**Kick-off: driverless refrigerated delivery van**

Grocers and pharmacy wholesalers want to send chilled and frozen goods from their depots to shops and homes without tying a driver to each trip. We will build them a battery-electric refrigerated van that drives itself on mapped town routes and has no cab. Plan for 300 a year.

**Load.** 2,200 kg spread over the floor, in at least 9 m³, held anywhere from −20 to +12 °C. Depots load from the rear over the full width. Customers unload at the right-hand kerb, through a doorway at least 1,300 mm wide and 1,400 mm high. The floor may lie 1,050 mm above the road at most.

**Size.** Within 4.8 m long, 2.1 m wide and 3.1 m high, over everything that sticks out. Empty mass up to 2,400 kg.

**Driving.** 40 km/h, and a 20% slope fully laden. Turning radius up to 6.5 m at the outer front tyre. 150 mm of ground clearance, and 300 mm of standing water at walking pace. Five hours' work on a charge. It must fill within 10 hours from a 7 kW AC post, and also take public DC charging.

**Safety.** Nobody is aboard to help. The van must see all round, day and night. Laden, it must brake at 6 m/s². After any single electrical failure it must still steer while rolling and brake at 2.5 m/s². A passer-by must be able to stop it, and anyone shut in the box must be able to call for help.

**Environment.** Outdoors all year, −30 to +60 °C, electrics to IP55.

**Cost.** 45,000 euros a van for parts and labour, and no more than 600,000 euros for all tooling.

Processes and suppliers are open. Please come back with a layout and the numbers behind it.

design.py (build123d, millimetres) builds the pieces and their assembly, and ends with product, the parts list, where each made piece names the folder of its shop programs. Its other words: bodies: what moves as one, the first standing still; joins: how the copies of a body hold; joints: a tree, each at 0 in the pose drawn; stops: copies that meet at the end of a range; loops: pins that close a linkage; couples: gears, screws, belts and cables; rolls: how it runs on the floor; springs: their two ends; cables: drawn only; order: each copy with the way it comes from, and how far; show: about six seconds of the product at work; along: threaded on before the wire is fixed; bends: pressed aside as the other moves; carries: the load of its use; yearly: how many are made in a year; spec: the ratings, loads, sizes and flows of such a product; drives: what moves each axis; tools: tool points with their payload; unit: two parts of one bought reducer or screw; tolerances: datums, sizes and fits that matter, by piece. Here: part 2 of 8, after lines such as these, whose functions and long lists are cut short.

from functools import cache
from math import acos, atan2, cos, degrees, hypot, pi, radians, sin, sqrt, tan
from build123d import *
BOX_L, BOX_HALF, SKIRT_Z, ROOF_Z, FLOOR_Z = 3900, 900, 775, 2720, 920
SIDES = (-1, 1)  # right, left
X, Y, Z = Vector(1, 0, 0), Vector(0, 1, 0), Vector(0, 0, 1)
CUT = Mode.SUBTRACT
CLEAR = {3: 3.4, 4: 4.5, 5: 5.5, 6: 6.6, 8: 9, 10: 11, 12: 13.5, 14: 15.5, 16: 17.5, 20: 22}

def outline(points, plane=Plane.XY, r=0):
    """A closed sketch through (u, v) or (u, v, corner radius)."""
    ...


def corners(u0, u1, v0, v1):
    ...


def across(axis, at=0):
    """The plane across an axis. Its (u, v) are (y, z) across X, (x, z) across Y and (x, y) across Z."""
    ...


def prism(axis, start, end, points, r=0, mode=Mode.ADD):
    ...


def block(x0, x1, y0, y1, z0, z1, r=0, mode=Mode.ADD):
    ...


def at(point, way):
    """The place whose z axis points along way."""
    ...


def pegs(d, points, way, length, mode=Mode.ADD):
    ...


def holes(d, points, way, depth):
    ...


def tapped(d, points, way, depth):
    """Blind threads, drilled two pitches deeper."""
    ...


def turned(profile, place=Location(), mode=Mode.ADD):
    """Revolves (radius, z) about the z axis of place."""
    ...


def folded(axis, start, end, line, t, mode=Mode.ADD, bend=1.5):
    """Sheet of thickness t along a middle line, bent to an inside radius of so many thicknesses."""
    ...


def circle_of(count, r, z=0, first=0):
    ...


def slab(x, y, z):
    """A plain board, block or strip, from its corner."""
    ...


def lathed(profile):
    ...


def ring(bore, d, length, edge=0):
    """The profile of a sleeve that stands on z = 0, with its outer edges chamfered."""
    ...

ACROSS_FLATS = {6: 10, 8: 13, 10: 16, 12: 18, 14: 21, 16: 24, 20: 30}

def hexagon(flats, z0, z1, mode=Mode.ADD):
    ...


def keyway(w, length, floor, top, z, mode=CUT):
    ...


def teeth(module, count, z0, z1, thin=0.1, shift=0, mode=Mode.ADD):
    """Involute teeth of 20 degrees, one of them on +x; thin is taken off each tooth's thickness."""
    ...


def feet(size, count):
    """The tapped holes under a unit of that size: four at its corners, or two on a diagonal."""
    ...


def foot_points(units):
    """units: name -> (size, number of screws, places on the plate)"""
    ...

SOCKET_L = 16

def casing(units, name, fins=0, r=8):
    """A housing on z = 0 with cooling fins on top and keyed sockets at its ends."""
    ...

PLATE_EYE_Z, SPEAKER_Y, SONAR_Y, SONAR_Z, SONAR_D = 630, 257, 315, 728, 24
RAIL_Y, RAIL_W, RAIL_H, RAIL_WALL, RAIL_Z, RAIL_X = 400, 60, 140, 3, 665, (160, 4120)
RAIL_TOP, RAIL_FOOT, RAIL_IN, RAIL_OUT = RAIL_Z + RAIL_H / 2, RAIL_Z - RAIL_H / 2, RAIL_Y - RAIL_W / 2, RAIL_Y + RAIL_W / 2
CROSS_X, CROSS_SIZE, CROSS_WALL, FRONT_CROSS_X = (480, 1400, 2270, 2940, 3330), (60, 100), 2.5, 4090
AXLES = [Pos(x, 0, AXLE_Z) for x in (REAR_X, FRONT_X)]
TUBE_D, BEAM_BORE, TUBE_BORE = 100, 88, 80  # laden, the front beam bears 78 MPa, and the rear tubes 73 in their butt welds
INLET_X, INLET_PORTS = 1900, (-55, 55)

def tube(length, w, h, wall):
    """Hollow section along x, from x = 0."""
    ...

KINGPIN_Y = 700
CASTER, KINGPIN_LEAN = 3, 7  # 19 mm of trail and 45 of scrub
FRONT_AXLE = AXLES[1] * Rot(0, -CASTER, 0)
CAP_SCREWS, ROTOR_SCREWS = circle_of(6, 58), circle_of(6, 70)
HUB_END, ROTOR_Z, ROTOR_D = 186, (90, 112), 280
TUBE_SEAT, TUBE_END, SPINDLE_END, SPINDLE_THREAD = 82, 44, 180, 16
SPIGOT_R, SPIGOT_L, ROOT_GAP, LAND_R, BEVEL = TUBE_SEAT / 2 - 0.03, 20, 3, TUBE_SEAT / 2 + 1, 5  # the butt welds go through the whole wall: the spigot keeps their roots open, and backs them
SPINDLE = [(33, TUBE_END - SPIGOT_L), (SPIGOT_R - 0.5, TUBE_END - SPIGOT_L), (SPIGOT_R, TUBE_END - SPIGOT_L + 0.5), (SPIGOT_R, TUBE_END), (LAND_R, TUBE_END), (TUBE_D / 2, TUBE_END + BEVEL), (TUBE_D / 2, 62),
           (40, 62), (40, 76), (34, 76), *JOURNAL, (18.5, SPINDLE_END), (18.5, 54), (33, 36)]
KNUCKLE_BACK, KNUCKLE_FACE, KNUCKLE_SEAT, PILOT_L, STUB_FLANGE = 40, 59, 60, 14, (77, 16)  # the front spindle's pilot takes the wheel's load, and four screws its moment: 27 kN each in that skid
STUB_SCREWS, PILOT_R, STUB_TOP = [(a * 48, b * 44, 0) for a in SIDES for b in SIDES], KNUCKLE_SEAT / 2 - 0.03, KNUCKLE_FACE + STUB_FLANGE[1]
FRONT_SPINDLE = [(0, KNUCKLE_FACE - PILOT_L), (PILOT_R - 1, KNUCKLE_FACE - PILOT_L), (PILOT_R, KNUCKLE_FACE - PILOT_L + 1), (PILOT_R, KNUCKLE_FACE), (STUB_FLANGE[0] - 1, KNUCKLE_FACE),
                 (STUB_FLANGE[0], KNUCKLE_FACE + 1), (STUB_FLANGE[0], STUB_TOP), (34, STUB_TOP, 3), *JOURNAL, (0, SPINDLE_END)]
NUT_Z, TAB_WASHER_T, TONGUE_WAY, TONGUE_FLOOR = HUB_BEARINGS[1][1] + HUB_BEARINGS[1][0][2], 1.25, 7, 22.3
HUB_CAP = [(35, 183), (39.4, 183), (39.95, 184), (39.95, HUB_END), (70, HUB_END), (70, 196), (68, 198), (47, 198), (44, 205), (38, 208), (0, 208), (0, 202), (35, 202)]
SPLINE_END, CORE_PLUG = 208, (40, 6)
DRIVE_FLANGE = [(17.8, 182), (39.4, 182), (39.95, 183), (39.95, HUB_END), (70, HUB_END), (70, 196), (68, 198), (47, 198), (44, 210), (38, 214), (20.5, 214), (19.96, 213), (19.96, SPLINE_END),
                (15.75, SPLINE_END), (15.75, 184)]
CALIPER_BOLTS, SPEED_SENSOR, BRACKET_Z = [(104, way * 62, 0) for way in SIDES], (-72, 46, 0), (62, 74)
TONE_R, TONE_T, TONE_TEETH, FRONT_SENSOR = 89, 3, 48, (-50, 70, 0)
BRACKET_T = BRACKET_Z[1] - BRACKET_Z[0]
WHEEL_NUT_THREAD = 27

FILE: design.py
def make_wheel_nut():
    """Capped, with a captive washer: 135 MPa on the disc at 140 kN"""
    with BuildPart() as part:
        turned([(0, 0), (21, 0), (21, 4), (17.5, 7), (14, 7), (14, 27), (9, 31), (0, 31)])
        hexagon(ACROSS_FLATS[20], 7, 22)
        holes(20, [(0, 0, 0)], Z, WHEEL_NUT_THREAD)
    return part.part


def spindle(profile):
    """The keyway in its thread takes the tab washer's tongue."""
    turned(profile)
    keyway(TONGUE_WAY, 2 * (SPINDLE_END - NUT_Z + TONGUE_WAY / 2 + 1), TONGUE_FLOOR, 26, SPINDLE_END)


def make_spindle():
    """Hollow, for the half shaft"""
    with BuildPart() as part:
        spindle(SPINDLE)
    return part.part


def make_front_spindle():
    with BuildPart() as part:
        spindle(FRONT_SPINDLE)
        holes(14, STUB_SCREWS, Z, STUB_TOP)
    return part.part


def make_tab_washer():
    """MB10; once the bearings are set, one tab is bent into a slot of the nut."""
    t = TAB_WASHER_T
    with BuildPart() as part:
        turned([(25.1, 0), (31, 0), (37, 2.8), (36.5, 3.9), (30.7, t), (25.1, t)])
        with Locations((0, 0, 2)), PolarLocations(37, 12, start_angle=15):
            Box(12, 11, 6, mode=CUT)
        block(32.6, 38, -6, 6, 0, 5, mode=CUT)
        block(32.6, 32.6 + t, -2.8, 2.8, 0.8, 7)
        block(22.5, 26, -3, 3, 0, t)
    return part.part


def make_spindle_nut():
    """KM10"""
    with BuildPart() as part:
        turned([(25, 0), (30.5, 0), (35, 2.6), (35, 10), (34, 11), (25, 11)])
        with Locations((0, 0, 5.5)), PolarLocations(35, 4):
            Box(5, 6, 11, mode=CUT)
    return part.part


def make_hub_cap():
    with BuildPart() as part:
        turned(HUB_CAP)
        holes(CLEAR[10], [(x, y, HUB_END) for x, y, _ in CAP_SCREWS], Z, 12)
    return part.part


def make_brake_disc():
    with BuildPart() as part:
        turned(ring(120.1, ROTOR_D, ROTOR_Z[1] - ROTOR_Z[0]))
        turned([(92, 7), (ROTOR_D / 2, 7), (ROTOR_D / 2, 15), (92, 15)], mode=CUT)
        with Locations((0, 0, 11)), PolarLocations(114, 12):
            Box(48, 8, 8)
        holes(CLEAR[10], ROTOR_SCREWS, Z, 30)
    return part.part


def make_tone_ring():
    """Lies under the brake disc's screws; the wheel's sensor counts its teeth."""
    with BuildPart() as part:
        turned(ring(120.6, 2 * TONE_R, TONE_T))
        with PolarLocations(TONE_R, TONE_TEETH):
            Box(18, 5.5, 3 * TONE_T, mode=CUT)
        holes(CLEAR[10], ROTOR_SCREWS, Z, TONE_T)
    return part.part


def make_caliper_bracket():
    """Lies on the rear spindle's shoulder, where a fillet of 6 runs all round: 33 MPa in a full stop."""
    half = [(-90, 62, 14), (40, 62), (100, 82, 10), (124, 78, 10), (124, 42, 6), (82, 40, 10)]
    with BuildPart() as part:
        prism(Z, 0, BRACKET_T, half + [(x, -y, *rest) for x, y, *rest in half[::-1]])
        holes(80.4, [(0, 0, 0)], Z, BRACKET_T)
        holes(CLEAR[14], CALIPER_BOLTS, Z, BRACKET_T)
        holes(12, [SPEED_SENSOR], Z, BRACKET_T)
    return part.part


def caliper(cylinder):
    block(92, 170, -82, 82, BRACKET_Z[1], 126, 10)
    pegs(318, [(0, 0, 0)], Z, 200, Mode.INTERSECT)
    holes(ROTOR_D + 4, [(0, 0, ROTOR_Z[0] - 0.4)], Z, ROTOR_Z[1] - ROTOR_Z[0] + 0.8)
    pegs(cylinder, [(122, 0, BRACKET_Z[1])], -Z, 36)
    holes(14, CALIPER_BOLTS, Z, 89)


def make_front_caliper():
    with BuildPart() as part:
        pegs(28, [(x, y, KNUCKLE_FACE) for x, y, _ in CALIPER_BOLTS], Z, 20)  # its feet
        caliper(72)
    return part.part


def make_rear_caliper():
    with BuildPart() as part:
        caliper(60)
        block(94, 150, -30, 30, -10, 38, 14)  # parking motor
    return part.part


def make_speed_sensor(length):
    with BuildPart() as part:
        pegs(12, [(0, 0, 0)], -Z, length)
        hexagon(18, 0, 8)
        pegs(10, [(0, 0, 8)], Z, 10)
    return part.part


# ---------------------------------------------------------------- front axle and steering
EYE_BACK, EYE_HALF, THRUST_D, THRUST_T, KINGPIN_D, KINGPIN_HALF, BUSH_D = 60, 45, 50, 3, 25, 74, 30
BEAM_HALF = KINGPIN_Y - EYE_BACK / cos(radians(KINGPIN_LEAN))
EYE_PLATE, THRUST_EDGE, EYE_STOCK = (108, 122, 12), -36, 1.5
LUG_IN, LUG_OUT, LUG_HALF, FORK_FLOOR, KINGPIN_CAP_T, KINGPIN_SEAL = EYE_HALF + THRUST_T + 0.25, 80, 35, 33, 5, (49, 58, 3.7)
KNUCKLE_PLATE, CYLINDER_ROOM, SPOT_FACE = (-64, 124, -86, LUG_OUT), (82, 40), 24  # back, front, foot and top; the caliper's cylinder lies between the plate's two ears
TOOLING_HOLES = [(72, -66, 0), (72, 66, 0), (-46, -64, 0)]  # hold the knuckle on its face while the screws' seats are cut
ARM_END, ARM_ROOT_T, ARM_T, ROD_Z = (-160, -56), 50, 30, -38  # the arms point inward for Ackermann steering: 39.5 degrees inside, 30 outside
TAPER_D, TAPER, TAPER_Z, BALL_STUD_L, NUT_SEAT = 20, 0.1, (20, 44), 66, 34  # the outer ball's stud, 1 in 10; heights over the ball's centre
RACK_X, RACK_D, RACK_FLAT, RACK_STROKE, RACK_MODULE, PINION_TEETH = -125, 35, 14.5, 88, 3, 17  # 13.3 kN at the most: 490 MPa in the teeth's roots
HOUSING_HALF, HOUSING_X, HOUSING_Z, COLLAR_L = 150, (-200, -98), (-80, -10), 16
RACK_HALF, JOINT_L = HOUSING_HALF + COLLAR_L + RACK_STROKE, 30
PINION_R = RACK_MODULE * PINION_TEETH / 2
PINION_X = RACK_X - (RACK_FLAT - RACK_MODULE) - PINION_R
HOUSING_SCREWS = [(x, side * 124) for side in SIDES for x in (-158, -186)]
GEARMOTOR_SCREWS = [(PINION_X - 8, side * 80) for side in SIDES]
PINION_BEARING, PINION_BEARING_Z, PINION_SHAFT_R = (25, 52, 15), -72, 15.98
PINION = [(0, -72), (12, -72), (12.505, -71.5), (12.505, -57), (15.5, -57), (15.5, -53), (28.5, -53), (28.5, -23), (19, -23), (19, -8.1), (PINION_SHAFT_R, -8.1), (PINION_SHAFT_R, 44), (15, 45), (0, 45)]
KINGPINS = [FRONT_AXLE * Pos(0, side * KINGPIN_Y) * Rot(side * KINGPIN_LEAN, 0, 0) for side in SIDES]
KNUCKLES = [pin * Rot(90 - 90 * side, 0, 0) for pin, side in zip(KINGPINS, SIDES)]  # y outward
STUBS = {side: Rot(-90 - side * KINGPIN_LEAN, 0, 0) for side in SIDES}  # a wheel's corner, as its knuckle sees it
BALL_Z = (ROD_Z - ARM_END[1] * sin(radians(KINGPIN_LEAN))) / cos(radians(KINGPIN_LEAN))  # along the kingpin; the tie rods lie level
INNER_BALLS = [(FRONT_AXLE * Pos(RACK_X, side * (RACK_HALF + JOINT_L), ROD_Z)).position for side in SIDES]
ROD_ENDS = [pin * Pos(ARM_END[0], side * ARM_END[1], BALL_Z) * Rot(-side * KINGPIN_LEAN, 0, 0) for pin, side in zip(KINGPINS, SIDES)]  # both studs stand upright
OUTER_BALLS = [end.position for end in ROD_ENDS]
TIE_ROD_L, BALL_R = (OUTER_BALLS[0] - INNER_BALLS[0]).length, 14


def make_axle_beam():
    """Along x, with y upward; its mitres lean the kingpins."""
    r, mitre = TUBE_D / 2, TUBE_D * tan(radians(KINGPIN_LEAN))
    with BuildPart() as part:
        pegs(TUBE_D, [(-KINGPIN_Y, 0, 0)], X, 2 * KINGPIN_Y)
        holes(BEAM_BORE, [(-KINGPIN_Y, 0, 0)], X, 2 * KINGPIN_Y)
        prism(Z, -r - 1, r + 1, [(-BEAM_HALF - mitre, -TUBE_D), (BEAM_HALF + mitre, -TUBE_D), (BEAM_HALF - mitre, TUBE_D), (mitre - BEAM_HALF, TUBE_D)], mode=Mode.INTERSECT)
    return part.part


@cache
def axle_eye_casting():
    (x, z, t), high = EYE_PLATE, EYE_HALF + EYE_STOCK
    face = t - EYE_BACK
    side = [(-EYE_BACK, z / 2), (face, z / 2), (THRUST_EDGE - 2, high), (40, high)]
    with BuildPart() as part:
        prism(Z, -z / 2, z / 2, [(-x / 2, -EYE_BACK, 3), (x / 2, -EYE_BACK, 3), (x / 2, face, 5), (30, -30, 20), (30, 30, 29), (-30, 30, 29), (-30, -30, 20), (-x / 2, face, 5)])
        prism(X, -x, x, side + [(y, -v) for y, v in side[::-1]], mode=Mode.INTERSECT)
        prism(Y, -EYE_BACK, 40, corners(-x / 2 - 1, x / 2 + 1, -z / 2 - 1, z / 2 + 1), 36, Mode.INTERSECT)
    return part.part


def make_axle_eye():
    with BuildPart() as part:
        add(axle_eye_casting())
        for way in SIDES:
            block(-60, 60, THRUST_EDGE, 40, *sorted((way * EYE_HALF, way * (EYE_HALF + 2 * EYE_STOCK))), mode=CUT)
        holes(KINGPIN_D, [(0, 0, -EYE_HALF)], Z, 2 * EYE_HALF)
        holes(10, [(30, 0, 0)], -X, 30)
    return part.part


ARM_OUTLINE = [(-LUG_HALF, 66), (-72, 66), (-100, 52, 30), (ARM_END[0] - 34, ARM_END[1] + 2, 18), (ARM_END[0] + 4, ARM_END[1] - 30, 18), (-58, 16, 20), (-41, FORK_FLOOR, 6), (-LUG_HALF, FORK_FLOOR)]


@cache
def knuckle_casting(side, stock=0):
    """Fork, steering arm and the plate for spindle and caliper in one; z runs along the kingpin, and points down in the right one.
    The steering's greatest force gives 70 MPa in the arm's root, and 130 where that has run into the plate."""
    (x0, x1, z0, z1), (throat, half), stub = KNUCKLE_PLATE, CYLINDER_ROOM, Plane(STUBS[side])
    back, middle = stub.offset(KNUCKLE_BACK - 1), -KNUCKLE_BACK * tan(radians(KINGPIN_LEAN)) - 1
    flare = [(x0, 23.5, 8), (x0 - 9, 23.5), (x0 - 9, -23.5), (x0, -23.5, 8)]  # rounds the plate into the arm
    plate = [(x0, z0, 28), (x1, z0, 18), (x1, middle - half, 8), (throat, middle - half, 24), (throat, middle + half, 24), (x1, middle + half, 8), (x1, z1 - 4, 18), (60, z1), (x0, z1, 14), *flare]
    depth = [(-LUG_HALF, ARM_ROOT_T / 2), (x0, ARM_ROOT_T / 2), (-130, ARM_T / 2), (-200, ARM_T / 2)]
    with BuildPart() as part:
        prism(Y, 0, 80, [(x, side * z, *r) for x, z, *r in plate])
        split(bisect_by=back, keep=Keep.TOP)
        with BuildPart():
            prism(Z, -LUG_OUT, LUG_OUT, [(-30, -30, 29), (30, -30, 29), (LUG_HALF, FORK_FLOOR), (LUG_HALF, 60), (-LUG_HALF, 60), (-LUG_HALF, FORK_FLOOR)])
            prism(X, -60, 60, [(-40, stock - LUG_IN), (FORK_FLOOR, stock - LUG_IN, 5), (FORK_FLOOR, LUG_IN - stock, 5), (-40, LUG_IN - stock)], mode=CUT)
            with BuildPart():
                prism(Z, -ARM_ROOT_T / 2, ARM_ROOT_T / 2, ARM_OUTLINE)
                prism(Y, -100, 100, depth + [(x, -z) for x, z in depth[::-1]], mode=Mode.INTERSECT)
        fillet([edge for edge in part.edges(Select.NEW) if abs(back.to_local_coords(edge.center()).Z) < 0.01], 2)
        split(bisect_by=stub.offset(KNUCKLE_FACE + stock), keep=Keep.BOTTOM)
    return part.part


def knuckle_spots(side, points, z):
    return [(STUBS[side] * Pos(x, -side * y, z)).position for x, y, _ in points]


def ball_seat(side):
    """The outer ball's centre in a knuckle; z runs up its stud."""
    return KNUCKLES[side > 0].inverse() * ROD_ENDS[side > 0]


def taper_r(z):
    return (TAPER_D - TAPER * (z - TAPER_Z[0])) / 2


def knuckle(side):
    """All but the fork is cut at the kingpin's lean."""
    out, seat = Plane(STUBS[side]).z_dir, ball_seat(side)
    with BuildPart() as part:
        add(knuckle_casting(side))
        holes(BUSH_D, [(0, 0, -LUG_OUT)], Z, 2 * LUG_OUT)
        holes(KNUCKLE_SEAT, [out * KNUCKLE_FACE], -out, PILOT_L + 1)
        holes(CLEAR[14], knuckle_spots(side, STUB_SCREWS + CALIPER_BOLTS, KNUCKLE_BACK), out, 20)
        holes(12, knuckle_spots(side, [FRONT_SENSOR], KNUCKLE_BACK), out, 20)
        holes(CLEAR[6], knuckle_spots(side, TOOLING_HOLES, KNUCKLE_BACK - 2), out, 22)
        holes(SPOT_FACE, knuckle_spots(side, [*STUB_SCREWS, *CALIPER_BOLTS, FRONT_SENSOR], KNUCKLE_BACK), -out, 12)
        turned([(0, 10), (taper_r(10), 10), (taper_r(TAPER_Z[1]), TAPER_Z[1]), (NUT_SEAT / 2, TAPER_Z[1]), (NUT_SEAT / 2, 60), (0, 60)], seat, CUT)
    return part.part


def make_knuckle():
    return knuckle(-1)


def make_left_knuckle():
    return knuckle(1)


KINGPIN_GROOVE = (10.5, -5.5, 5.5)  # takes the set screw's tip
KINGPIN = [(0, -KINGPIN_HALF), (11.5, -KINGPIN_HALF), (12.48, -KINGPIN_HALF + 2), (12.48, KINGPIN_HALF - 2), (11.5, KINGPIN_HALF), (0, KINGPIN_HALF)]


def make_kingpin():
    r, z0, z1 = KINGPIN_GROOVE
    with BuildPart() as part:
        turned(KINGPIN)
        turned(corners(r, KINGPIN_D, z0, z1), mode=CUT)
    return part.part


def make_kingpin_cap():
    """Shuts a bush's seat; grease goes in by its nipple, along the bush's grooves and out under the lip of the thrust washer's seal."""
    with BuildPart() as part:
        turned([(0, -KINGPIN_CAP_T), (BUSH_D / 2 - 0.5, -KINGPIN_CAP_T), (BUSH_D / 2 + 0.045, 0.5 - KINGPIN_CAP_T), (BUSH_D / 2 + 0.045, 0), (2.4, 0), (2.4, 7), (3.25, 9), (2.2, 11.5), (0, 11.5)])
        hexagon(9, 0, 4)
    return part.part


def make_rack():
    """Along y; its teeth face -x."""
    line, step = RACK_MODULE - RACK_FLAT, pi * RACK_MODULE
    width = lambda depth: step / 4 + 0.05 - depth * tan(radians(20))
    gap = [(line + depth * RACK_MODULE, way * width(depth * RACK_MODULE)) for depth, way in ((-1.5, -1), (1.25, -1), (1.25, 1), (-1.5, 1))]
    with BuildPart() as part:
        pegs(RACK_D, [(0, -RACK_HALF, 0)], Y, 2 * RACK_HALF)
        block(-RACK_D, -RACK_FLAT, -RACK_FLAT_HALF, RACK_FLAT_HALF, -RACK_D, RACK_D, mode=CUT)
        extrude([outline([(x, y + k * step) for x, y in gap]).face() for k in range(-RACK_GAPS, RACK_GAPS + 1)], RACK_D, both=True, mode=CUT)
        for side in SIDES:
            tapped(14, [(0, side * RACK_HALF, 0)], -Y * side, 24)
    return part.part


RACK_GAPS, RACK_FLAT_HALF = 11, 112  # each side of the middle one
RACK_SEAT, RACK_SEAT_L, RACK_WAY, COLLAR_R, BELLOWS_NECK = 44, 30, 37, 27, 36
RACK_BUSH = [(17.58, 0), (21.2, 0), (22.04, 1.5), (22.04, RACK_SEAT_L), (COLLAR_R, RACK_SEAT_L), (COLLAR_R, RACK_SEAT_L + COLLAR_L - 1), (COLLAR_R - 1, RACK_SEAT_L + COLLAR_L),
             (17.58, RACK_SEAT_L + COLLAR_L)]  # 0.08 tight; pressed in, it leaves the rack 0.1 of play
AIR_GROOVE = (4, 19.2)  # its width, and its floor from the bush's axis
PINION_BORES = ((62, -55), (51.99, PINION_BEARING_Z), (44, -74))  # diameter and floor


def make_rack_bush():
    """Its collar stops the rack and carries the bellows; the groove, on top, lets their air pass from one to the other."""
    width, floor = AIR_GROOVE
    with BuildPart() as part:
        turned(RACK_BUSH)
        block(0, floor, -width / 2, width / 2, 0, RACK_SEAT_L + COLLAR_L, mode=CUT)
    return part.part


def make_rack_bellows():
    """From the housing's end along z, over the inner ball to the tie rod; its cuff is stretched on, and its clips aren't drawn"""
    ball = RACK_HALF + JOINT_L - HOUSING_HALF
    end = ball + BELLOWS_NECK
    folds = [(COLLAR_R - 0.7, 2), (COLLAR_R - 0.7, COLLAR_L), *((COLLAR_R + 7 * (k % 2 == 0), COLLAR_L + 8 * (k + 1)) for k in range(18))]
    with BuildPart() as part:
        turned([*folds, (COLLAR_R, end), (0, end), (0, end + 8), (COLLAR_R, end + 8), *((r + 2, z) for r, z in folds[::-1])])
        holes(20, [(0, 0, ball)], (ARM_END[0] - RACK_X, 0, OUTER_BALLS[1].Y - INNER_BALLS[1].Y), 60)
    return part.part


def make_rack_housing():
    (x0, x1), (z0, z1) = HOUSING_X, HOUSING_Z
    with BuildPart() as part:
        block(x0, x1, -HOUSING_HALF, HOUSING_HALF, z0, z1)
        holes(RACK_WAY, [(RACK_X, -HOUSING_HALF, ROD_Z)], Y, 2 * HOUSING_HALF)
        for side in SIDES:
            holes(RACK_SEAT, [(RACK_X, side * HOUSING_HALF, ROD_Z)], -Y * side, RACK_SEAT_L + 1)
        for d, floor in PINION_BORES:
            holes(d, [(PINION_X, 0, z1)], -Z, z1 - floor)
        tapped(10, [(x, y, z1) for x, y in HOUSING_SCREWS + GEARMOTOR_SCREWS], -Z, 23)
    return part.part


def make_rack_bracket():
    with BuildPart() as part:
        prism(Z, 0, 10, [(-TUBE_D / 2, -50), (-TUBE_D / 2, 50), (-100, 24), (-204, 24, 8), (-204, -24, 8), (-100, -24)])
        holes(CLEAR[10], [(x, 0, 0) for x, _ in HOUSING_SCREWS[:2]], Z, 10)
    return part.part


def shaft_with_teeth(profile, module, count, z0, z1):
    turned(profile)
    holes(module * (count + 3), [(0, 0, z0)], Z, z1 - z0)
    teeth(module, count, z0, z1)


PINION_Z, PINION_KEY, PINION_KEY_FLOOR, PINION_KEY_Z = (-53, -23), (10, 8, 45), 11, 19


def make_steering_pinion():
    with BuildPart() as part:
        shaft_with_teeth(PINION, RACK_MODULE, PINION_TEETH, *PINION_Z)
        keyway(PINION_KEY[0], PINION_KEY[2], PINION_KEY_FLOOR, 18, PINION_KEY_Z)
    return part.part


STEERING_PLUGS = {f"{name} {winding}": at((x, y + side * SOCKET_L, 54), Y * side) for name, x in (("supply", -145), ("bus", -85)) for winding, y, side in (("A", -40, -1), ("B", 89, 1))}


def make_steering_gearmotor():
    """Two windings on one worm, each with its controller, angle sensor, supply and CAN socket"""
    with BuildPart() as part:
        turned([(0, -3), (30.95, -3), (30.95, 0), (66, 0), (66, 60), (42, 70), (0, 70)])
        block(-26, 10, -94, 94, 0, 10, 12)
        pegs(86, [(-30, 46, 54)], -X, 150)
        block(-170, -50, -40, 10, 18, 84, 8)
        for plug in STEERING_PLUGS.values():
            with Locations(plug * Pos(0, 0, -SOCKET_L / 2 - 2)):
                Cylinder(11, SOCKET_L + 4)
        holes(52, [(0, 0, -3)], Z, 61)
        holes(CLEAR[10], [(x - PINION_X, y, 0) for x, y in GEARMOTOR_SCREWS], Z, 10)
    return part.part


def make_steering_output():
    with BuildPart() as part:
        turned(ring(32, 51.9, 56))
        block(0, 19.3, -PINION_KEY[0] / 2, PINION_KEY[0] / 2, 0, 56, mode=CUT)
    return part.part


def make_tie_rod():
    """From the inner ball, along x"""
    with BuildPart() as part:
        pegs(20, [(0, 0, 0)], X, TIE_ROD_L - 16)
        pegs(38, [(-7, 0, 0)], X, 34)
        turned([(0, -17), (16, -17), (21, -12), (21, 8), (0, 8)], Pos(TIE_ROD_L, 0, 0))
        with Locations(at((TIE_ROD_L - 70, 0, 0), X)):
            Cylinder(14, 12)
        with Locations((0, 0, 0), (TIE_ROD_L, 0, 0)):
            Sphere(BALL_R + 0.05, mode=CUT)
    return part.part


def make_inner_ball():
    """From the rack's end, along z"""
    with BuildPart() as part:
        turned([(0, -20), (7, -20), (7, 0), (22, 0), (22, 9), (7, 11), (7, JOINT_L), (0, JOINT_L)])
        with Locations((0, 0, JOINT_L)):
            Sphere(BALL_R)
    return part.part


def make_outer_ball():
    """Its nut draws the taper into the steering arm; the boot isn't drawn"""
    thread = TAPER_Z[1] - 2
    with BuildPart() as part:
        Sphere(BALL_R)
        turned([(0, 0), (8.5, 0), (8.5, 12), (taper_r(15), 15), (taper_r(thread), thread), (8, thread), (8, BALL_STUD_L), (0, BALL_STUD_L)])
    return part.part


# ---------------------------------------------------------------- rear axle and drive; z along the shafts, from the van's middle
DRIVE = AXLES[0] * Rot(0, -25, 0)  # tilted, so that motor and breather lie above the wading depth
FIRST, FINAL = (3, 19, 67), (4, 17, 67)  # module, pinion, wheel: 13.9 to 1 in all
LAY_X = FINAL[0] * (FINAL[1] + FINAL[2]) / 2
MOTOR_X = LAY_X + FIRST[0] * (FIRST[1] + FIRST[2]) / 2
DIFF, LAYSHAFT, MOTOR = (DRIVE * Pos(x, 0, 0) * Rot(-90, 0, 0) * Rot(0, 0, 180) for x in (0, LAY_X, MOTOR_X))
CASES, SHAFTS = ([place * Rot(-90 * side, 0, 0) for side in SIDES] for place in (DRIVE, AXLES[0]))
ROOM_R, ROOM_DEPTH, CASE_WALL, CASE_FLANGE, CASE_FACE, CASE_NOSE, BOSS_Z = (146, 116), 76, 8, 14, 88, 130, 58
DIFF_BEARING, DIFF_BEARING_Z, SHAFT_BEARING, END_BEARING, SHAFT_SEAL = (55, 90, 23), 80, (35, 80, 21), (30, 62, 16), (35, 62, 7)
CUP_SEAT, RING_SEAT = DIFF_BEARING[1] - 0.04, SHAFT_BEARING[1] - 0.01  # P7 and K6
SHIM_T, END_PLAY = 1, 0.3  # the shims set the differential's bearings; the layshaft and the motor's front bearing have room to grow
OIL_PLUG = (-51, -109, 127)  # in the right half the drain, in the left the filler
CASE_SCREWS = [*((165 * cos(radians(a)), 165 * sin(radians(a))) for a in (100, 153, 207, 260)), *((MOTOR_X + 135 * cos(radians(a)), 135 * sin(radians(a))) for a in (-66, -22, 22, 66)),
               *((x, way * (166 - 0.1015 * x)) for x in (90, 210) for way in SIDES)]
CASE_DOWELS = [(-165, 0), (MOTOR_X + 135, 0)]
TUBE_SCREWS, RING_SCREWS, TIE_BOLTS = circle_of(12, 82, first=15), circle_of(8, 74), circle_of(4, 110, first=45)
MOTOR_Z, STACK_Z, MOTOR_PAD, MOTOR_PILOT, MOTOR_BORE, AIR_GAP_D = (CASE_FACE, 300), (118, 268), 121, 180, 186, 140
NOSE_R, NOSE_ROOM, NOSE_PILOT, NOSE_TAP, AXLE_FLANGE_T, AXLE_NECK, LEAD_IN = 97, 96, (100, 7), 24.6, 18, 38, 1  # the flanges stay shut up to 3.2 times the laden weight
AXLE_FLANGE = [(35, -6), (49.4, -6), (49.97, -5), (49.97, 0), (NOSE_R, 0), (NOSE_R, AXLE_FLANGE_T), (62, AXLE_FLANGE_T, 4), (TUBE_D / 2, AXLE_NECK - BEVEL), (LAND_R, AXLE_NECK), (SPIGOT_R, AXLE_NECK),
               (SPIGOT_R, AXLE_NECK + SPIGOT_L - 0.5), (SPIGOT_R - 0.5, AXLE_NECK + SPIGOT_L), (35, AXLE_NECK + SPIGOT_L)]  # its neck is butt-welded to the tube, over the spigot
AXLE_TUBE_Z = (CASE_NOSE + AXLE_NECK + ROOT_GAP, KINGPIN_Y + TUBE_END - ROOT_GAP)
AXLE_TUBE_L = AXLE_TUBE_Z[1] - AXLE_TUBE_Z[0]
TUBE_MOUTH = [(TUBE_BORE / 2, SPIGOT_L - ROOT_GAP), (TUBE_SEAT / 2, SPIGOT_L - ROOT_GAP), (TUBE_SEAT / 2, 0), (LAND_R, 0), (TUBE_D / 2, BEVEL)]  # faced, bored and bevelled in one chucking
AXLE_TUBE = TUBE_MOUTH + [(r, AXLE_TUBE_L - z) for r, z in TUBE_MOUTH[::-1]]
HALF_SHAFT_D, HALF_SHAFT_Z, SPLINE = 35, (23, KINGPIN_Y + SPLINE_END), (1, 33, 48)  # it floats 3 short of the thrust block; module, teeth, length
FINAL_Z, FINAL_PINION_Z, FIRST_Z, FIRST_PINION_Z = (-50, -5), (-52, -3), (5, 35), (3, 37)
RING_GEAR = [(60.02, -50), (138, -50), (138, -5), (116, -5), (112, -30), (60.02, -30)]
LAY_WHEEL = [(22.5, 5), (103.5, 5), (103.5, 35), (36, 35), (34, 52), (25, 52), (25, BOSS_Z), (22.5, BOSS_Z)]
SEAT, END_SEAT, LAY_SEAT, ROTOR_SEAT = 17.505, 15.005, 22.535, 16.005  # radii of 35 k5, 30 k5, 45 u6 and 32 k5
LAY_SHAFT = [(0, -79), (16.5, -79), (SEAT, -78), (SEAT, -BOSS_Z), (23, -BOSS_Z), (23, -52), (38, -52), (38, -3), (27, -3), (27, 5), (LAY_SEAT, 5), (LAY_SEAT, 56), (21.5, 57.5), (SEAT, 57.5), (SEAT, 78), (16.5, 79), (0, 79)]
ROTOR_SHAFT = [(0, 3), (31.5, 3), (31.5, 37), (22.5, 37), (22.5, BOSS_Z), (SEAT, BOSS_Z), (SEAT, STACK_Z[0] - 1), (17, STACK_Z[0]), (ROTOR_SEAT, STACK_Z[0]), (ROTOR_SEAT, 295), (15.95, 296),
               (END_SEAT, 296), (END_SEAT, 311), (14.5, 311.5), (9.98, 311.5), (9.98, 323), (9, 324), (0, 324)]
MOTOR_COVER = [(27.5, 292), (40, 292), (44, 296), (92.4, 296), (92.97, 297), (92.97, 300), (122, 300), (122, 310), (48, 310), (44, 330), (31.6, 330), (30.995, 329), (30.995, 296), (27.5, 296)]
END_BEARING_Z, RESOLVER_Z, RESOLVER_SCREWS = 296, 330, circle_of(3, 37.5)  # the rear bearing locates the rotor, between the cover's lip and the resolver
LAY_KEY, LAY_KEY_FLOOR, LAY_KEY_TOP, LAY_KEY_Z, MOTOR_STUBS = (14, 9, 45), 17, 26.3, 30, (120, 270)
ROTOR_KEY, ROTOR_KEY_FLOOR, ROTOR_KEY_TOP, ROTOR_KEY_Z = (10, 8, 70), 11, 19.3, 165
CASE_MOUTHS = [(CUP_SEAT, (0, 0, DIFF_BEARING_Z), Z), (RING_SEAT, (LAY_X, 0, BOSS_Z), Z), *((10, (x, y, 0), Z) for x, y in CASE_DOWELS), (NOSE_PILOT[0], (0, 0, CASE_NOSE), -Z),
               (SHAFT_SEAL[1], (0, 0, CASE_NOSE - NOSE_PILOT[1]), -Z)]
MOTOR_MOUTHS = [(RING_SEAT, (MOTOR_X, 0, BOSS_Z), Z), (SHAFT_SEAL[1], (MOTOR_X, 0, CASE_FACE - 2), -Z)]


def oval(more, z):
    """The gear room's outline, larger by more."""
    a, b = (r + more for r in ROOM_R)
    lean = (a - b) / MOTOR_X
    rise = sqrt(1 - lean**2)
    with BuildSketch(across(Z, z)) as sketch:
        with BuildLine():
            rear = ThreePointArc((a * lean, a * rise), (-a, 0), (a * lean, -a * rise))
            front = ThreePointArc((MOTOR_X + b * lean, b * rise), (MOTOR_X + b, 0), (MOTOR_X + b * lean, -b * rise))
            Line(rear @ 0, front @ 0)
            Line(rear @ 1, front @ 1)
        make_face()
    return sketch.sketch


@cache
def gear_case_casting(stock=0):
    """Both halves come from this casting; stock lies on the joint face, the motor's pad and the nose."""
    with BuildPart() as part:
        loft([oval(30 + 0.04 * stock, -stock), oval(29.4, CASE_FLANGE)])
        loft([oval(CASE_WALL, CASE_FLANGE), oval(CASE_WALL - 2, CASE_FACE - 2)])
        turned([(0, 80), (MOTOR_PAD + 0.3, 80), (MOTOR_PAD - stock / 25, CASE_FACE + stock), (0, CASE_FACE + stock)], Pos(MOTOR_X, 0, 0))
        turned([(0, 80), (147.5, 80), (NOSE_R - stock, CASE_NOSE + stock), (0, CASE_NOSE + stock)])
        turned([(0, 80), (17, 80), (15.5 - stock / 25, OIL_PLUG[2] + stock), (0, OIL_PLUG[2] + stock)], Pos(*OIL_PLUG[:2], 0))
        loft([oval(0.03 * stock, -stock), oval(-2.3, ROOM_DEPTH)], mode=CUT)
        turned([(0, 70), (130, 70), (128, ROOM_DEPTH), (100, NOSE_ROOM), (60, NOSE_ROOM), (58, DIFF_BEARING_Z), (38, DIFF_BEARING_Z), (36, 100), (0, 100)], mode=CUT)
        for x in (LAY_X, MOTOR_X):
            turned([(32, BOSS_Z), (49, BOSS_Z), (52, ROOM_DEPTH + 2), (30, ROOM_DEPTH + 2)], Pos(x, 0, 0))
        with Locations(*[(MOTOR_X + x, y, 60) for x, y, _ in TIE_BOLTS]):
            Cone(11, 12, 18, align=(Align.CENTER, Align.CENTER, Align.MIN))
    return part.part


def lead_in(d, point, way):
    """The chamfer at a bore's mouth; way points into the bore."""
    turned([(0, 0), (d / 2 + LEAD_IN, 0), (d / 2, LEAD_IN), (0, LEAD_IN)], at(point, way), CUT)


def gear_case():
    add(gear_case_casting())
    holes(CUP_SEAT, [(0, 0, 70)], Z, DIFF_BEARING_Z + DIFF_BEARING[2] + SHIM_T - 70)
    holes(76, [(0, 0, 70)], Z, 36)
    holes(16, [OIL_PLUG], -Z, 16)
    holes(14, [OIL_PLUG], -Z, 54)
    holes(SHAFT_SEAL[1], [(0, 0, 70)], Z, 70)
    holes(RING_SEAT, [(LAY_X, 0, 50)], Z, BOSS_Z + SHAFT_BEARING[2] + END_PLAY - 50)
    holes(64, [(LAY_X, 0, 50)], Z, 31)
    holes(10, CASE_DOWELS, Z, CASE_FLANGE)
    holes(NOSE_PILOT[0], [(0, 0, CASE_NOSE)], -Z, NOSE_PILOT[1])
    tapped(12, [(x, y, CASE_NOSE) for x, y, _ in TUBE_SCREWS], -Z, NOSE_TAP)
    for d, point, way in CASE_MOUTHS:
        lead_in(d, point, way)


def make_right_gear_case():
    with BuildPart() as part:
        gear_case()
        holes(10, CASE_SCREWS, Z, CASE_FLANGE)
        holes(16, [(MOTOR_X, 0, 70)], Z, 30)  # breather
    return part.part

def make_left_gear_case():
    with BuildPart() as part:
        gear_case()
        holes(CLEAR[10], CASE_SCREWS, Z, CASE_FLANGE)
        holes(RING_SEAT, [(MOTOR_X, 0, 50)], Z, BOSS_Z + SHAFT_BEARING[2] + END_PLAY - 50)
        holes(SHAFT_SEAL[1], [(MOTOR_X, 0, 50)], Z, 50)
        holes(MOTOR_PILOT, [(MOTOR_X, 0, CASE_FACE - 2)], Z, 3)
        tapped(10, [(MOTOR_X + x, y, CASE_FACE) for x, y, _ in TIE_BOLTS], -Z, 20.5)
        for d, point, way in MOTOR_MOUTHS:
            lead_in(d, point, way)
    return part.part


def make_breather():
    with BuildPart() as part:
        pegs(16, [(0, 0, 0)], -Z, 11)
        hexagon(22, 0, 9)
        pegs(12, [(0, 0, 9)], Z, 14)
    return part.part


def make_oil_plug():
    with BuildPart() as part:
        pegs(16, [(0, 0, 0)], -Z, 12)
        hexagon(22, 0, 9)
    return part.part


def make_axle_flange():
    with BuildPart() as part:
        turned(AXLE_FLANGE)
        holes(CLEAR[12], TUBE_SCREWS, Z, AXLE_FLANGE_T)
    return part.part


def make_axle_tube():
    return lathed(AXLE_TUBE)


WAIST = [(HALF_SHAFT_D / 2, 40), (15.2, 48), (15.2, 63), (HALF_SHAFT_D / 2, 71)]  # from each end, where the hob runs out; 310 MPa of shear at the peak
WAISTS = [[(r, end - way * z) for r, z in WAIST] for end, way in zip(HALF_SHAFT_Z, SIDES)]
SPLINE_SHIFT = (HALF_SHAFT_D / SPLINE[0] - SPLINE[1] - 2) / 2


def make_half_shaft():
    """Splined alike at both ends"""
    (z0, z1), (module, count, length) = HALF_SHAFT_Z, SPLINE
    with BuildPart() as part:
        pegs(HALF_SHAFT_D, [(0, 0, z0 + length)], Z, z1 - z0 - 2 * length)
        for z, waist in zip((z0, z1 - length), WAISTS):
            teeth(module, count, z, z + length, 0.05, SPLINE_SHIFT - 0.003)
            turned([*waist, (20, waist[-1][1]), (20, waist[0][1])], mode=CUT)
    return part.part


def make_drive_flange():
    """Its broached spline sits 0.02 tight on the tips of the half shaft's: 90 MPa on the flanks at the peak."""
    with BuildPart() as part:
        turned(DRIVE_FLANGE)
        teeth(*SPLINE[:2], DRIVE_FLANGE[0][1], SPLINE_END, -0.05, SPLINE_SHIFT - 0.013, CUT)
        holes(CLEAR[10], [(x, y, HUB_END) for x, y, _ in CAP_SCREWS], Z, 12)
    return part.part


def make_core_plug():
    """DIN 443"""
    r, high = CORE_PLUG[0] / 2, CORE_PLUG[1]
    return lathed([(0, 0), (r, 0, 2), (r, high), (r - 1, high), (r - 1, 1, 1), (0, 1)])


def make_differential_case():
    """With its cross pin and two bevel pinions"""
    half = [(60, 62), (34, 62), (34, DIFF_BEARING_Z), (27.5, DIFF_BEARING_Z), (27.5, 103), (18, 103), (18, 70.2), (23.05, 70.2), (23.05, 45), (46, 45)]
    with BuildPart() as part:
        turned(half + [(r, -z) for r, z in half[::-1]])
        turned(ring(120, 176, 12), Pos(0, 0, -62))
        pegs(20, [(-50, 0, 0)], X, 100)
        pegs(36, [(0, 0, -19.9)], Z, 39.8)  # thrust block
        for way in SIDES:
            turned([(0, 22), (17, 22), (30, 35), (0, 46)], Rot(0, way * 90, 0))
        holes(CLEAR[12], [(x, y, -62) for x, y, _ in RING_SCREWS], Z, 12)
    return part.part


def make_side_gear():
    with BuildPart() as part:
        turned([(0, 20), (24, 20), (40, 36), (38, 44.9), (23, 44.9), (23, 70), (0, 70)])
        teeth(*SPLINE[:2], 20, 70, -0.05, SPLINE_SHIFT + 0.03, CUT)
    return part.part


def wheel_with_teeth(profile, module, count, z0, z1):
    teeth(module, count, z0, z1)
    holes(module * (count - 4), [(0, 0, z0)], Z, z1 - z0)
    turned([(min(r, module * (count - 3) / 2), z) for r, z in profile])


def make_ring_gear():
    with BuildPart() as part:
        wheel_with_teeth(RING_GEAR, FINAL[0], FINAL[2], *FINAL_Z)
        holes(12, [(x, y, FINAL_Z[0]) for x, y, _ in RING_SCREWS], Z, 30)
    return part.part


def make_lay_wheel():
    with BuildPart() as part:
        wheel_with_teeth(LAY_WHEEL, FIRST[0], FIRST[2], *FIRST_Z)
        block(0, LAY_KEY_TOP, -LAY_KEY[0] / 2, LAY_KEY[0] / 2, 0, BOSS_Z, mode=CUT)
    return part.part


def make_layshaft():
    with BuildPart() as part:
        shaft_with_teeth(LAY_SHAFT, *FINAL[:2], *FINAL_PINION_Z)
        keyway(LAY_KEY[0], LAY_KEY[2], LAY_KEY_FLOOR, 24, LAY_KEY_Z)
    return part.part


def make_rotor_shaft():
    with BuildPart() as part:
        shaft_with_teeth(ROTOR_SHAFT, *FIRST[:2], *FIRST_PINION_Z)
        keyway(ROTOR_KEY[0], ROTOR_KEY[2], ROTOR_KEY_FLOOR, 18, ROTOR_KEY_Z)
        tapped(8, [(0, 0, ROTOR_SHAFT[-1][1])], -Z, 15)
    return part.part


def make_motor_stator():
    """In its water jacket, with winding heads, terminal box and hose stubs"""
    (z0, z1), (a, b), bore, gap = MOTOR_Z, STACK_Z, MOTOR_BORE / 2, AIR_GAP_D / 2 + 0.7
    with BuildPart() as part:
        turned([(84, z0 - 1.8), (MOTOR_PILOT / 2 - 0.03, z0 - 1.8), (MOTOR_PILOT / 2 - 0.03, z0), (101, z0), (101, z1), (bore, z1), (bore, b), (88, b), (88, b + 22, 6), (73, b + 22, 6), (73, b), (gap, b),
                (gap, a), (73, a), (73, a - 22, 6), (88, a - 22, 6), (88, a), (bore, a), (bore, z0 + 5), (84, z0 + 5)])
        block(-45, 45, 94, 135, 150, 260, 6)
        pegs(18, [(-96, 0, z) for z in MOTOR_STUBS], -X, 24)
    return part.part


ROTOR_SPACER = ring(32.1, 38, END_BEARING_Z - STACK_Z[1], 0.5)


def make_rotor_spacer():
    """Between the rear bearing and the rotor, which it keeps against the shaft's shoulder"""
    return lathed(ROTOR_SPACER)


def make_motor_rotor():
    length = STACK_Z[1] - STACK_Z[0]
    with BuildPart() as part:
        turned(ring(32, AIR_GAP_D, length))
        block(0, ROTOR_KEY_TOP, -ROTOR_KEY[0] / 2, ROTOR_KEY[0] / 2, 0, length, mode=CUT)
    return part.part


def make_motor_cover():
    with BuildPart() as part:
        turned(MOTOR_COVER)
        holes(CLEAR[10], [(x, y, MOTOR_Z[1]) for x, y, _ in TIE_BOLTS], Z, 10)
        tapped(5, [(x, y, RESOLVER_Z) for x, y, _ in RESOLVER_SCREWS], -Z, 10)
    return part.part


def make_resolver():
    with BuildPart() as part:
        turned([(26.5, -17.8), (30.9, -17.8), (30.9, 0), (44, 0), (44, 4), (30, 4), (28, 8), (0, 8), (0, 5), (19.5, 5), (19.5, -14), (26.5, -14)])
        holes(CLEAR[5], RESOLVER_SCREWS, Z, 4)
    return part.part


def make_resolver_rotor():
    """Its screw clamps it, and the bearing's inner ring under it."""
    return lathed([(10, 0), (19, 0), (19, 16), (4.5, 16), (4.5, 13), (10, 13)])


# ---------------------------------------------------------------- battery and power deck
BATTERY_X, TRAY_HALF, TRAY_Z, TRAY_T, PAD_T = (1450, 2915), 380, 375, 2, 15
LID_Z = RAIL_FOOT - PAD_T - 2
BATTERY_L = BATTERY_X[1] - BATTERY_X[0]
RIB_X, RIB_SIZE, FLANGE_PLATE_T, END_WALL_X = (270, 600, 940, 1270), (40, 25), 8, (2, 1435)
BATTERY_BOLTS = [(x, side * (RAIL_Y + 8)) for side in SIDES for x in RIB_X]
MODULE_SIZE = (660, 180, 190)
MODULES = [Pos(BATTERY_X[0] + 108 + i * 664, -369 + k * 186, TRAY_Z + TRAY_T) for i in range(2) for k in range(4)]
SWITCH_BOX, SWITCH_BOX_X = (90, 640, 190), BATTERY_X[0] + 5
BATTERY_PORTS, BATTERY_VENT = [(y, 150) for y in (100, 150, 200, 250)], (-350, 150)
DISCONNECT, DISCONNECT_D = at((SWITCH_BOX_X + SWITCH_BOX[0] / 2, TRAY_HALF, TRAY_Z + 95), Y), 50  # in the tray's left wall, behind the side guard
HEATER_SIZE = (2 * MODULE_SIZE[0] + 4, 6, 160)  # 0.9 kW warm the cells by 9 K an hour before a cold charge; at 0.8 C they need no cooling
HEATERS = [MODULES[row] * Pos(0, MODULE_SIZE[1], 10) for row in (0, 2)]
DECK, DECK_T, DECK_HALF, DECK_PAD_T = Pos(2170, 0, 607), 4, RAIL_IN - 2, 8
DECK_BOLTS = [(x - DECK.position.X, y, 0) for x in CROSS_X[1:4] for y in (-300, 0, 300)]
# Once the battery is down, every plug and hose on the deck is undone through a hand hole below it, and the deck follows with all its units.
HAND_HOLES = [*((x0, x1, *sorted((side * 30, side * 270))) for x0, x1 in ((-725, -575), (150, 290), (585, 725)) for side in SIDES), (-95, 55, 30, 270), (-205, 55, -190, -30)]
ZONE_SIZE = (170, 110, 42)
DECK_UNITS = {"Inverter": ((300, 260, 110), 4, [Pos(-390, -150)]), "Power unit": ((420, 300, 110), 4, [Pos(-330, 170)]),
              "Brake unit": ((230, 180, 100), 4, [Pos(435, -230), Pos(435, 0)]), "Coolant pump": ((200, 160, 100), 2, [Pos(435, 230)]), "Zone controller": (ZONE_SIZE, 2, [Pos(-50, -260)])}
FEED_STUB = {"Brake unit": (40, 0, 112), "Coolant pump": (0, 0, 112)}  # for the hoses from the tanks in the nose
AUX_SHELF, AUX_SHELF_SIZE, AUX_SHELF_T = Pos(2450, RAIL_OUT, 625), (260, 315, 100), 2  # outside the left rail, open to the side
AUX_UNITS = {"Auxiliary battery": ((240, 175, 140), 2, [Pos(0, 220)])}
POLES, FUSE_BLOCK_X, FUSE_BLOCK = [(x, 55, 0) for x in (-90, 90)], (-115, 65), (150, 36)  # plus, minus
TERMINALS = [*(at((45 * k - 90, -FUSE_BLOCK[0] / 2, 22), -Y) for k in range(4)), at(Vector(POLES[1]) + (0, -10, 12), -Y)]  # converter, rear brakes, fuse box, steering; the minus pole
INLET_Y, INLET_T, INLET_HALF, INLET_EDGE = 770, 3, 130, 70
INLET_AT, INLET_UNITS = Plane((INLET_X, INLET_Y, RAIL_Z), x_dir=-X, z_dir=Y).location, {"Charging inlet": ((240, 120, 60), 4, [Location()])}


def make_battery_tray():
    wall, top, foot = TRAY_HALF - TRAY_T / 2, LID_Z - TRAY_Z - TRAY_T / 2, TRAY_T / 2
    with BuildPart() as part:
        folded(X, 0, BATTERY_L, [(-RAIL_OUT, top), (-wall, top), (-wall, foot), (wall, foot), (wall, top), (RAIL_OUT, top)], TRAY_T)
        holes(CLEAR[12], BATTERY_BOLTS, Z, 300)
        holes(DISCONNECT_D, [DISCONNECT.position - (BATTERY_X[0], 0, TRAY_Z)], -Y, TRAY_T)
    return part.part


def make_battery_front():
    half, high = TRAY_HALF - TRAY_T, LID_Z - TRAY_Z - TRAY_T
    with BuildPart() as part:
        folded(Y, -half, half, [(1.5, 0), (1.5, high - 1.5), (26, high - 1.5)], 3)
        prism(X, 0, 30, [(-half, 0, 1.5 * TRAY_T), (half, 0, 1.5 * TRAY_T), (half, high), (-half, high)], mode=Mode.INTERSECT)
    return part.part


def make_battery_back():
    with BuildPart() as part:
        add(make_battery_front())
        holes(30, [(0, y, z) for y, z in BATTERY_PORTS], X, 3)
        holes(SONAR_D, [(0, *BATTERY_VENT)], X, 3)
    return part.part


def make_battery_rib():
    return tube(2 * TRAY_HALF - 10, *RIB_SIZE, 2)


def make_flange_plate():
    """Carries the tray's flange right up to its bend."""
    with BuildPart() as part:
        block(-50, 50, -24, 22, 0, FLANGE_PLATE_T, 4)
        holes(CLEAR[12], [(0, 0, 0)], Z, FLANGE_PLATE_T)
    return part.part


def make_battery_lid():
    with BuildPart() as part:
        block(0, BATTERY_L, -RAIL_OUT, RAIL_OUT, 0, 2, 10)
        holes(CLEAR[12], BATTERY_BOLTS, Z, 2)
    return part.part


def make_lid_insulator():
    with BuildPart() as part:
        block(END_WALL_X[0] + 28, END_WALL_X[1] - 2, 6 - TRAY_HALF, TRAY_HALF - 6, -1, 0, 10)
    return part.part


def make_service_disconnect():
    """Socket and plug as one, simplified; the plug holds the main fuse, and opens the string of modules when it is pulled."""
    r, t = DISCONNECT_D / 2, TRAY_T
    with BuildPart() as part:
        turned([(0, -45), (r - 2, -45), (r - 2, -14), (r + 0.4, -t - 1), (r + 0.4, -t - 0.1), (r - 0.15, -t - 0.1), (r - 0.15, 0.05), (36, 0.05), (36, 6), (30, 8), (30, 24), (0, 24)])
        block(-38, 38, -9, 9, 24, 50, 6)
        block(-26, 26, -10, 10, 24, 42, mode=CUT)
    return part.part


def make_battery_pad():
    with BuildPart() as part:
        block(-35, 35, -26, 18, 0, PAD_T, 6)
        holes(12, [(0, 0, 0)], Z, PAD_T)
    return part.part


def make_battery_module():
    x, y, z = MODULE_SIZE
    with BuildPart() as part:
        block(0, x, 0, y, 0, z - 10, 6)
        pegs(20, [(u, y / 2, z - 10) for u in (30, x - 30)], Z, 10)
    return part.part


def make_battery_heater():
    """Between two rows of modules"""
    return slab(*HEATER_SIZE)


def make_battery_switchbox():
    """Contactors and management unit; its sockets pass through the tray's back."""
    with BuildPart() as part:
        block(0, SWITCH_BOX[0], -SWITCH_BOX[1] / 2, SWITCH_BOX[1] / 2, 0, SWITCH_BOX[2], 6)
        pegs(29.6, [(0, y, z) for y, z in BATTERY_PORTS], -X, 20)
    return part.part


def make_power_deck():
    ends, edge = [x for x, _, _ in DECK_BOLTS[::3]], DECK_HALF - DECK_T / 2
    with BuildPart() as part:
        block(ends[0] - 22, ends[2] + 22, 12 - DECK_HALF, DECK_HALF - 12, -DECK_T, 0, 6)
        for a, b in zip(ends, ends[1:]):
            folded(X, a + 40, b - 40, [(-edge, 32), (-edge, -DECK_T / 2), (edge, -DECK_T / 2), (edge, 32)], DECK_T)
        holes(CLEAR[6], foot_points(DECK_UNITS), -Z, DECK_T)
        holes(CLEAR[6], DECK_BOLTS, -Z, DECK_T)
        for hole in HAND_HOLES:
            block(*hole, -DECK_T, 0, 30, CUT)
    return part.part


def make_deck_pad():
    with BuildPart() as part:
        block(-20, 20, -20, 20, 0, DECK_PAD_T, 4)
        holes(6, [(0, 0, 0)], Z, DECK_PAD_T)
    return part.part


def boxed(units, name, **looks):
    with BuildPart() as part:
        casing(units, name, **looks)
    return part.part


def make_inverter():
    return boxed(DECK_UNITS, "Inverter")


def make_power_unit():
    """Two of its front sockets are hose stubs."""
    return boxed(DECK_UNITS, "Power unit")


def make_auxiliary_battery():
    with BuildPart() as part:
        casing(AUX_UNITS, "Auxiliary battery")
        pegs(20, [(x, y, AUX_UNITS["Auxiliary battery"][0][2]) for x, y, _ in POLES], Z, 20)
    return part.part


def make_battery_shelf():
    (x, y, z), t = AUX_SHELF_SIZE, AUX_SHELF_T
    with BuildPart() as part:
        folded(Y, 0, y, [(-x / 2, z), (-x / 2, -t / 2), (x / 2, -t / 2), (x / 2, z)], t)
        prism(X, -x, x, [(0, -t), (y, -t), (y, 30), (40, z), (0, z)], mode=Mode.INTERSECT)
        holes(CLEAR[6], foot_points(AUX_UNITS), -Z, t)
    return part.part


def make_terminal_fuses():
    """Clamped on the plus pole; the fuses lie behind the lid in its outer face."""
    (x0, x1), (y, z) = FUSE_BLOCK_X, FUSE_BLOCK
    with BuildPart() as part:
        block(x0, x1, -y / 2, y / 2, 0, z, 6)
        prism(Y, y / 2, y / 2 + 4, corners(x0 + 10, x1 - 10, 4, z - 4), 4)
        holes(20, POLES[:1], Z, 20)
    return part.part


def make_brake_unit():
    """Pump, valves and controller for one axle"""
    with BuildPart() as part:
        casing(DECK_UNITS, "Brake unit")
        pegs(14, [FEED_STUB["Brake unit"]], -Z, 12)
    return part.part


def make_coolant_pump():
    with BuildPart() as part:
        casing(DECK_UNITS, "Coolant pump", r=16)
        pegs(20, [FEED_STUB["Coolant pump"]], -Z, 12)
    return part.part


def make_zone_controller():
    """Its sockets lie in the raised field."""
    x, y, z = ZONE_SIZE
    with BuildPart() as part:
        block(-x / 2, x / 2, -y / 2, y / 2, 0, z - 12, 8)
        block(-75, 75, -32, 32, z - 12, z, 4)
        holes(6, feet((x, y), 2), Z, 14)
    return part.part


def make_inlet_bracket():
    """From the rail's side out to the inlets, whose plate lies on z = 0"""
    with BuildPart() as part:
        root, top = RAIL_OUT - INLET_Y + INLET_T / 2, INLET_EDGE - INLET_T / 2
        folded(X, -INLET_HALF, INLET_HALF, [(24, root), (top, root), (top, -INLET_T / 2), (-INLET_EDGE, -INLET_T / 2)], INLET_T)
        holes(CLEAR[6], foot_points(INLET_UNITS), -Z, INLET_T)
        holes(44, [(x, 0, 0) for x in INLET_PORTS], -Z, INLET_T)
    return part.part


def make_inlet_gusset():
    """Two of them make a box of the bracket; the cables pass the window."""
    root = RAIL_OUT - INLET_Y
    with BuildPart() as part:
        prism(X, 0, INLET_T, corners(-INLET_EDGE, INLET_EDGE, root, 0), 4)
        prism(X, 0, INLET_T, corners(-35, 35, root + 55, root + 195), 25, CUT)
    return part.part


def make_charging_inlet():
    with BuildPart() as part:
        casing(INLET_UNITS, "Charging inlet", r=14)
        pegs(84, [(x, 0, 60) for x in INLET_PORTS], Z, 14)  # flaps over the AC and the DC socket
    return part.part


# ---------------------------------------------------------------- side guards and mudguards
PROFILE_T, SKIN, CORE = 3, 2, 86
SKIN_OUT = BOX_HALF - PROFILE_T
CORE_OUT, CORE_IN = SKIN_OUT - SKIN, SKIN_OUT - SKIN - CORE
BOND = 0.1  # between the rear frame and the timber behind it
CORE_X = (PROFILE_T + BOND, BOX_L - PROFILE_T - SKIN)
BEARER, BEARER_PITCH, RUNNER_H = 50, 550, 40
BEARER_X = [525 + k * BEARER_PITCH for k in range(7)]
GUARD_X, GUARD_Y, GUARD_Z, GUARD_BAR, GUARD_END = (1282, 3018), 890, (398, 540), (30, 40), 100
GUARD_MID, GUARD_BAR_L = sum(GUARD_Z) / 2, GUARD_X[1] - GUARD_X[0] - 2 * GUARD_END
HANGER_X, HANGER, BRACE, BRACE_Z = (BEARER_X[2], BEARER_X[4]), 40, 25, 530
GUARD_SONAR_X, MARKER_X, REFLECTOR_X, REFLECTOR_SIZE, REFLECTOR_SCREW = (1783, 2590), (2505, 2820), 2883, (66, 26, 6), 24
HANGER_SLEEVE_L, HANGER_SCREW_Z, SONAR_BOSS_L = 50, 750, 36
HANGER_IN = GUARD_Y - GUARD_BAR[0] - HANGER
BRACE_L = (SKIRT_Z - BRACE_Z) * sqrt(2)
WING_R, WING_LIP, WING_HALF, WING_Y, WING_Z, WING_T, STAY, STAY_ANGLE = 455, 45, 135, 755, 420, 3, 30, 35
WING_SPOTS = [(x, side, way) for x, way in ((780, -1), (3525, -1), (780, 1)) for side in SIDES]  # behind each wheel, then ahead of the rear ones
WINGS = [Pos(x, side * WING_Y, WING_Z) * Rot(0, 0, 90 - 90 * way) for x, side, way in WING_SPOTS]
WING_WASHER = (6.4, 18, 1.6)
WING_SEAT = sqrt((WING_R - WING_T) ** 2 - (WING_WASHER[1] / 2) ** 2)  # a washer lies on its rim in the mudguard's curve
STAY_WAY, WING_SCREW_Y, FLAP_T = Vector(cos(radians(STAY_ANGLE)), 0, sin(radians(STAY_ANGLE))), (-80, 80), 5
STAYS = [Plane(Vector(x, side * RAIL_OUT, WING_Z) + (out := Vector(way * STAY_WAY.X, 0, STAY_WAY.Z)) * (WING_R + STAY / 2), x_dir=Y * side, z_dir=-out).location for x, side, way in WING_SPOTS]
TAIL_PANEL_X, TAIL_PANEL_Z, TAIL_PANEL_HALF, TAIL_T = 75, (298, 544), 797, 2
TAIL_PANEL = Plane((TAIL_PANEL_X, 0, sum(TAIL_PANEL_Z) / 2), x_dir=-Y, z_dir=-X).location
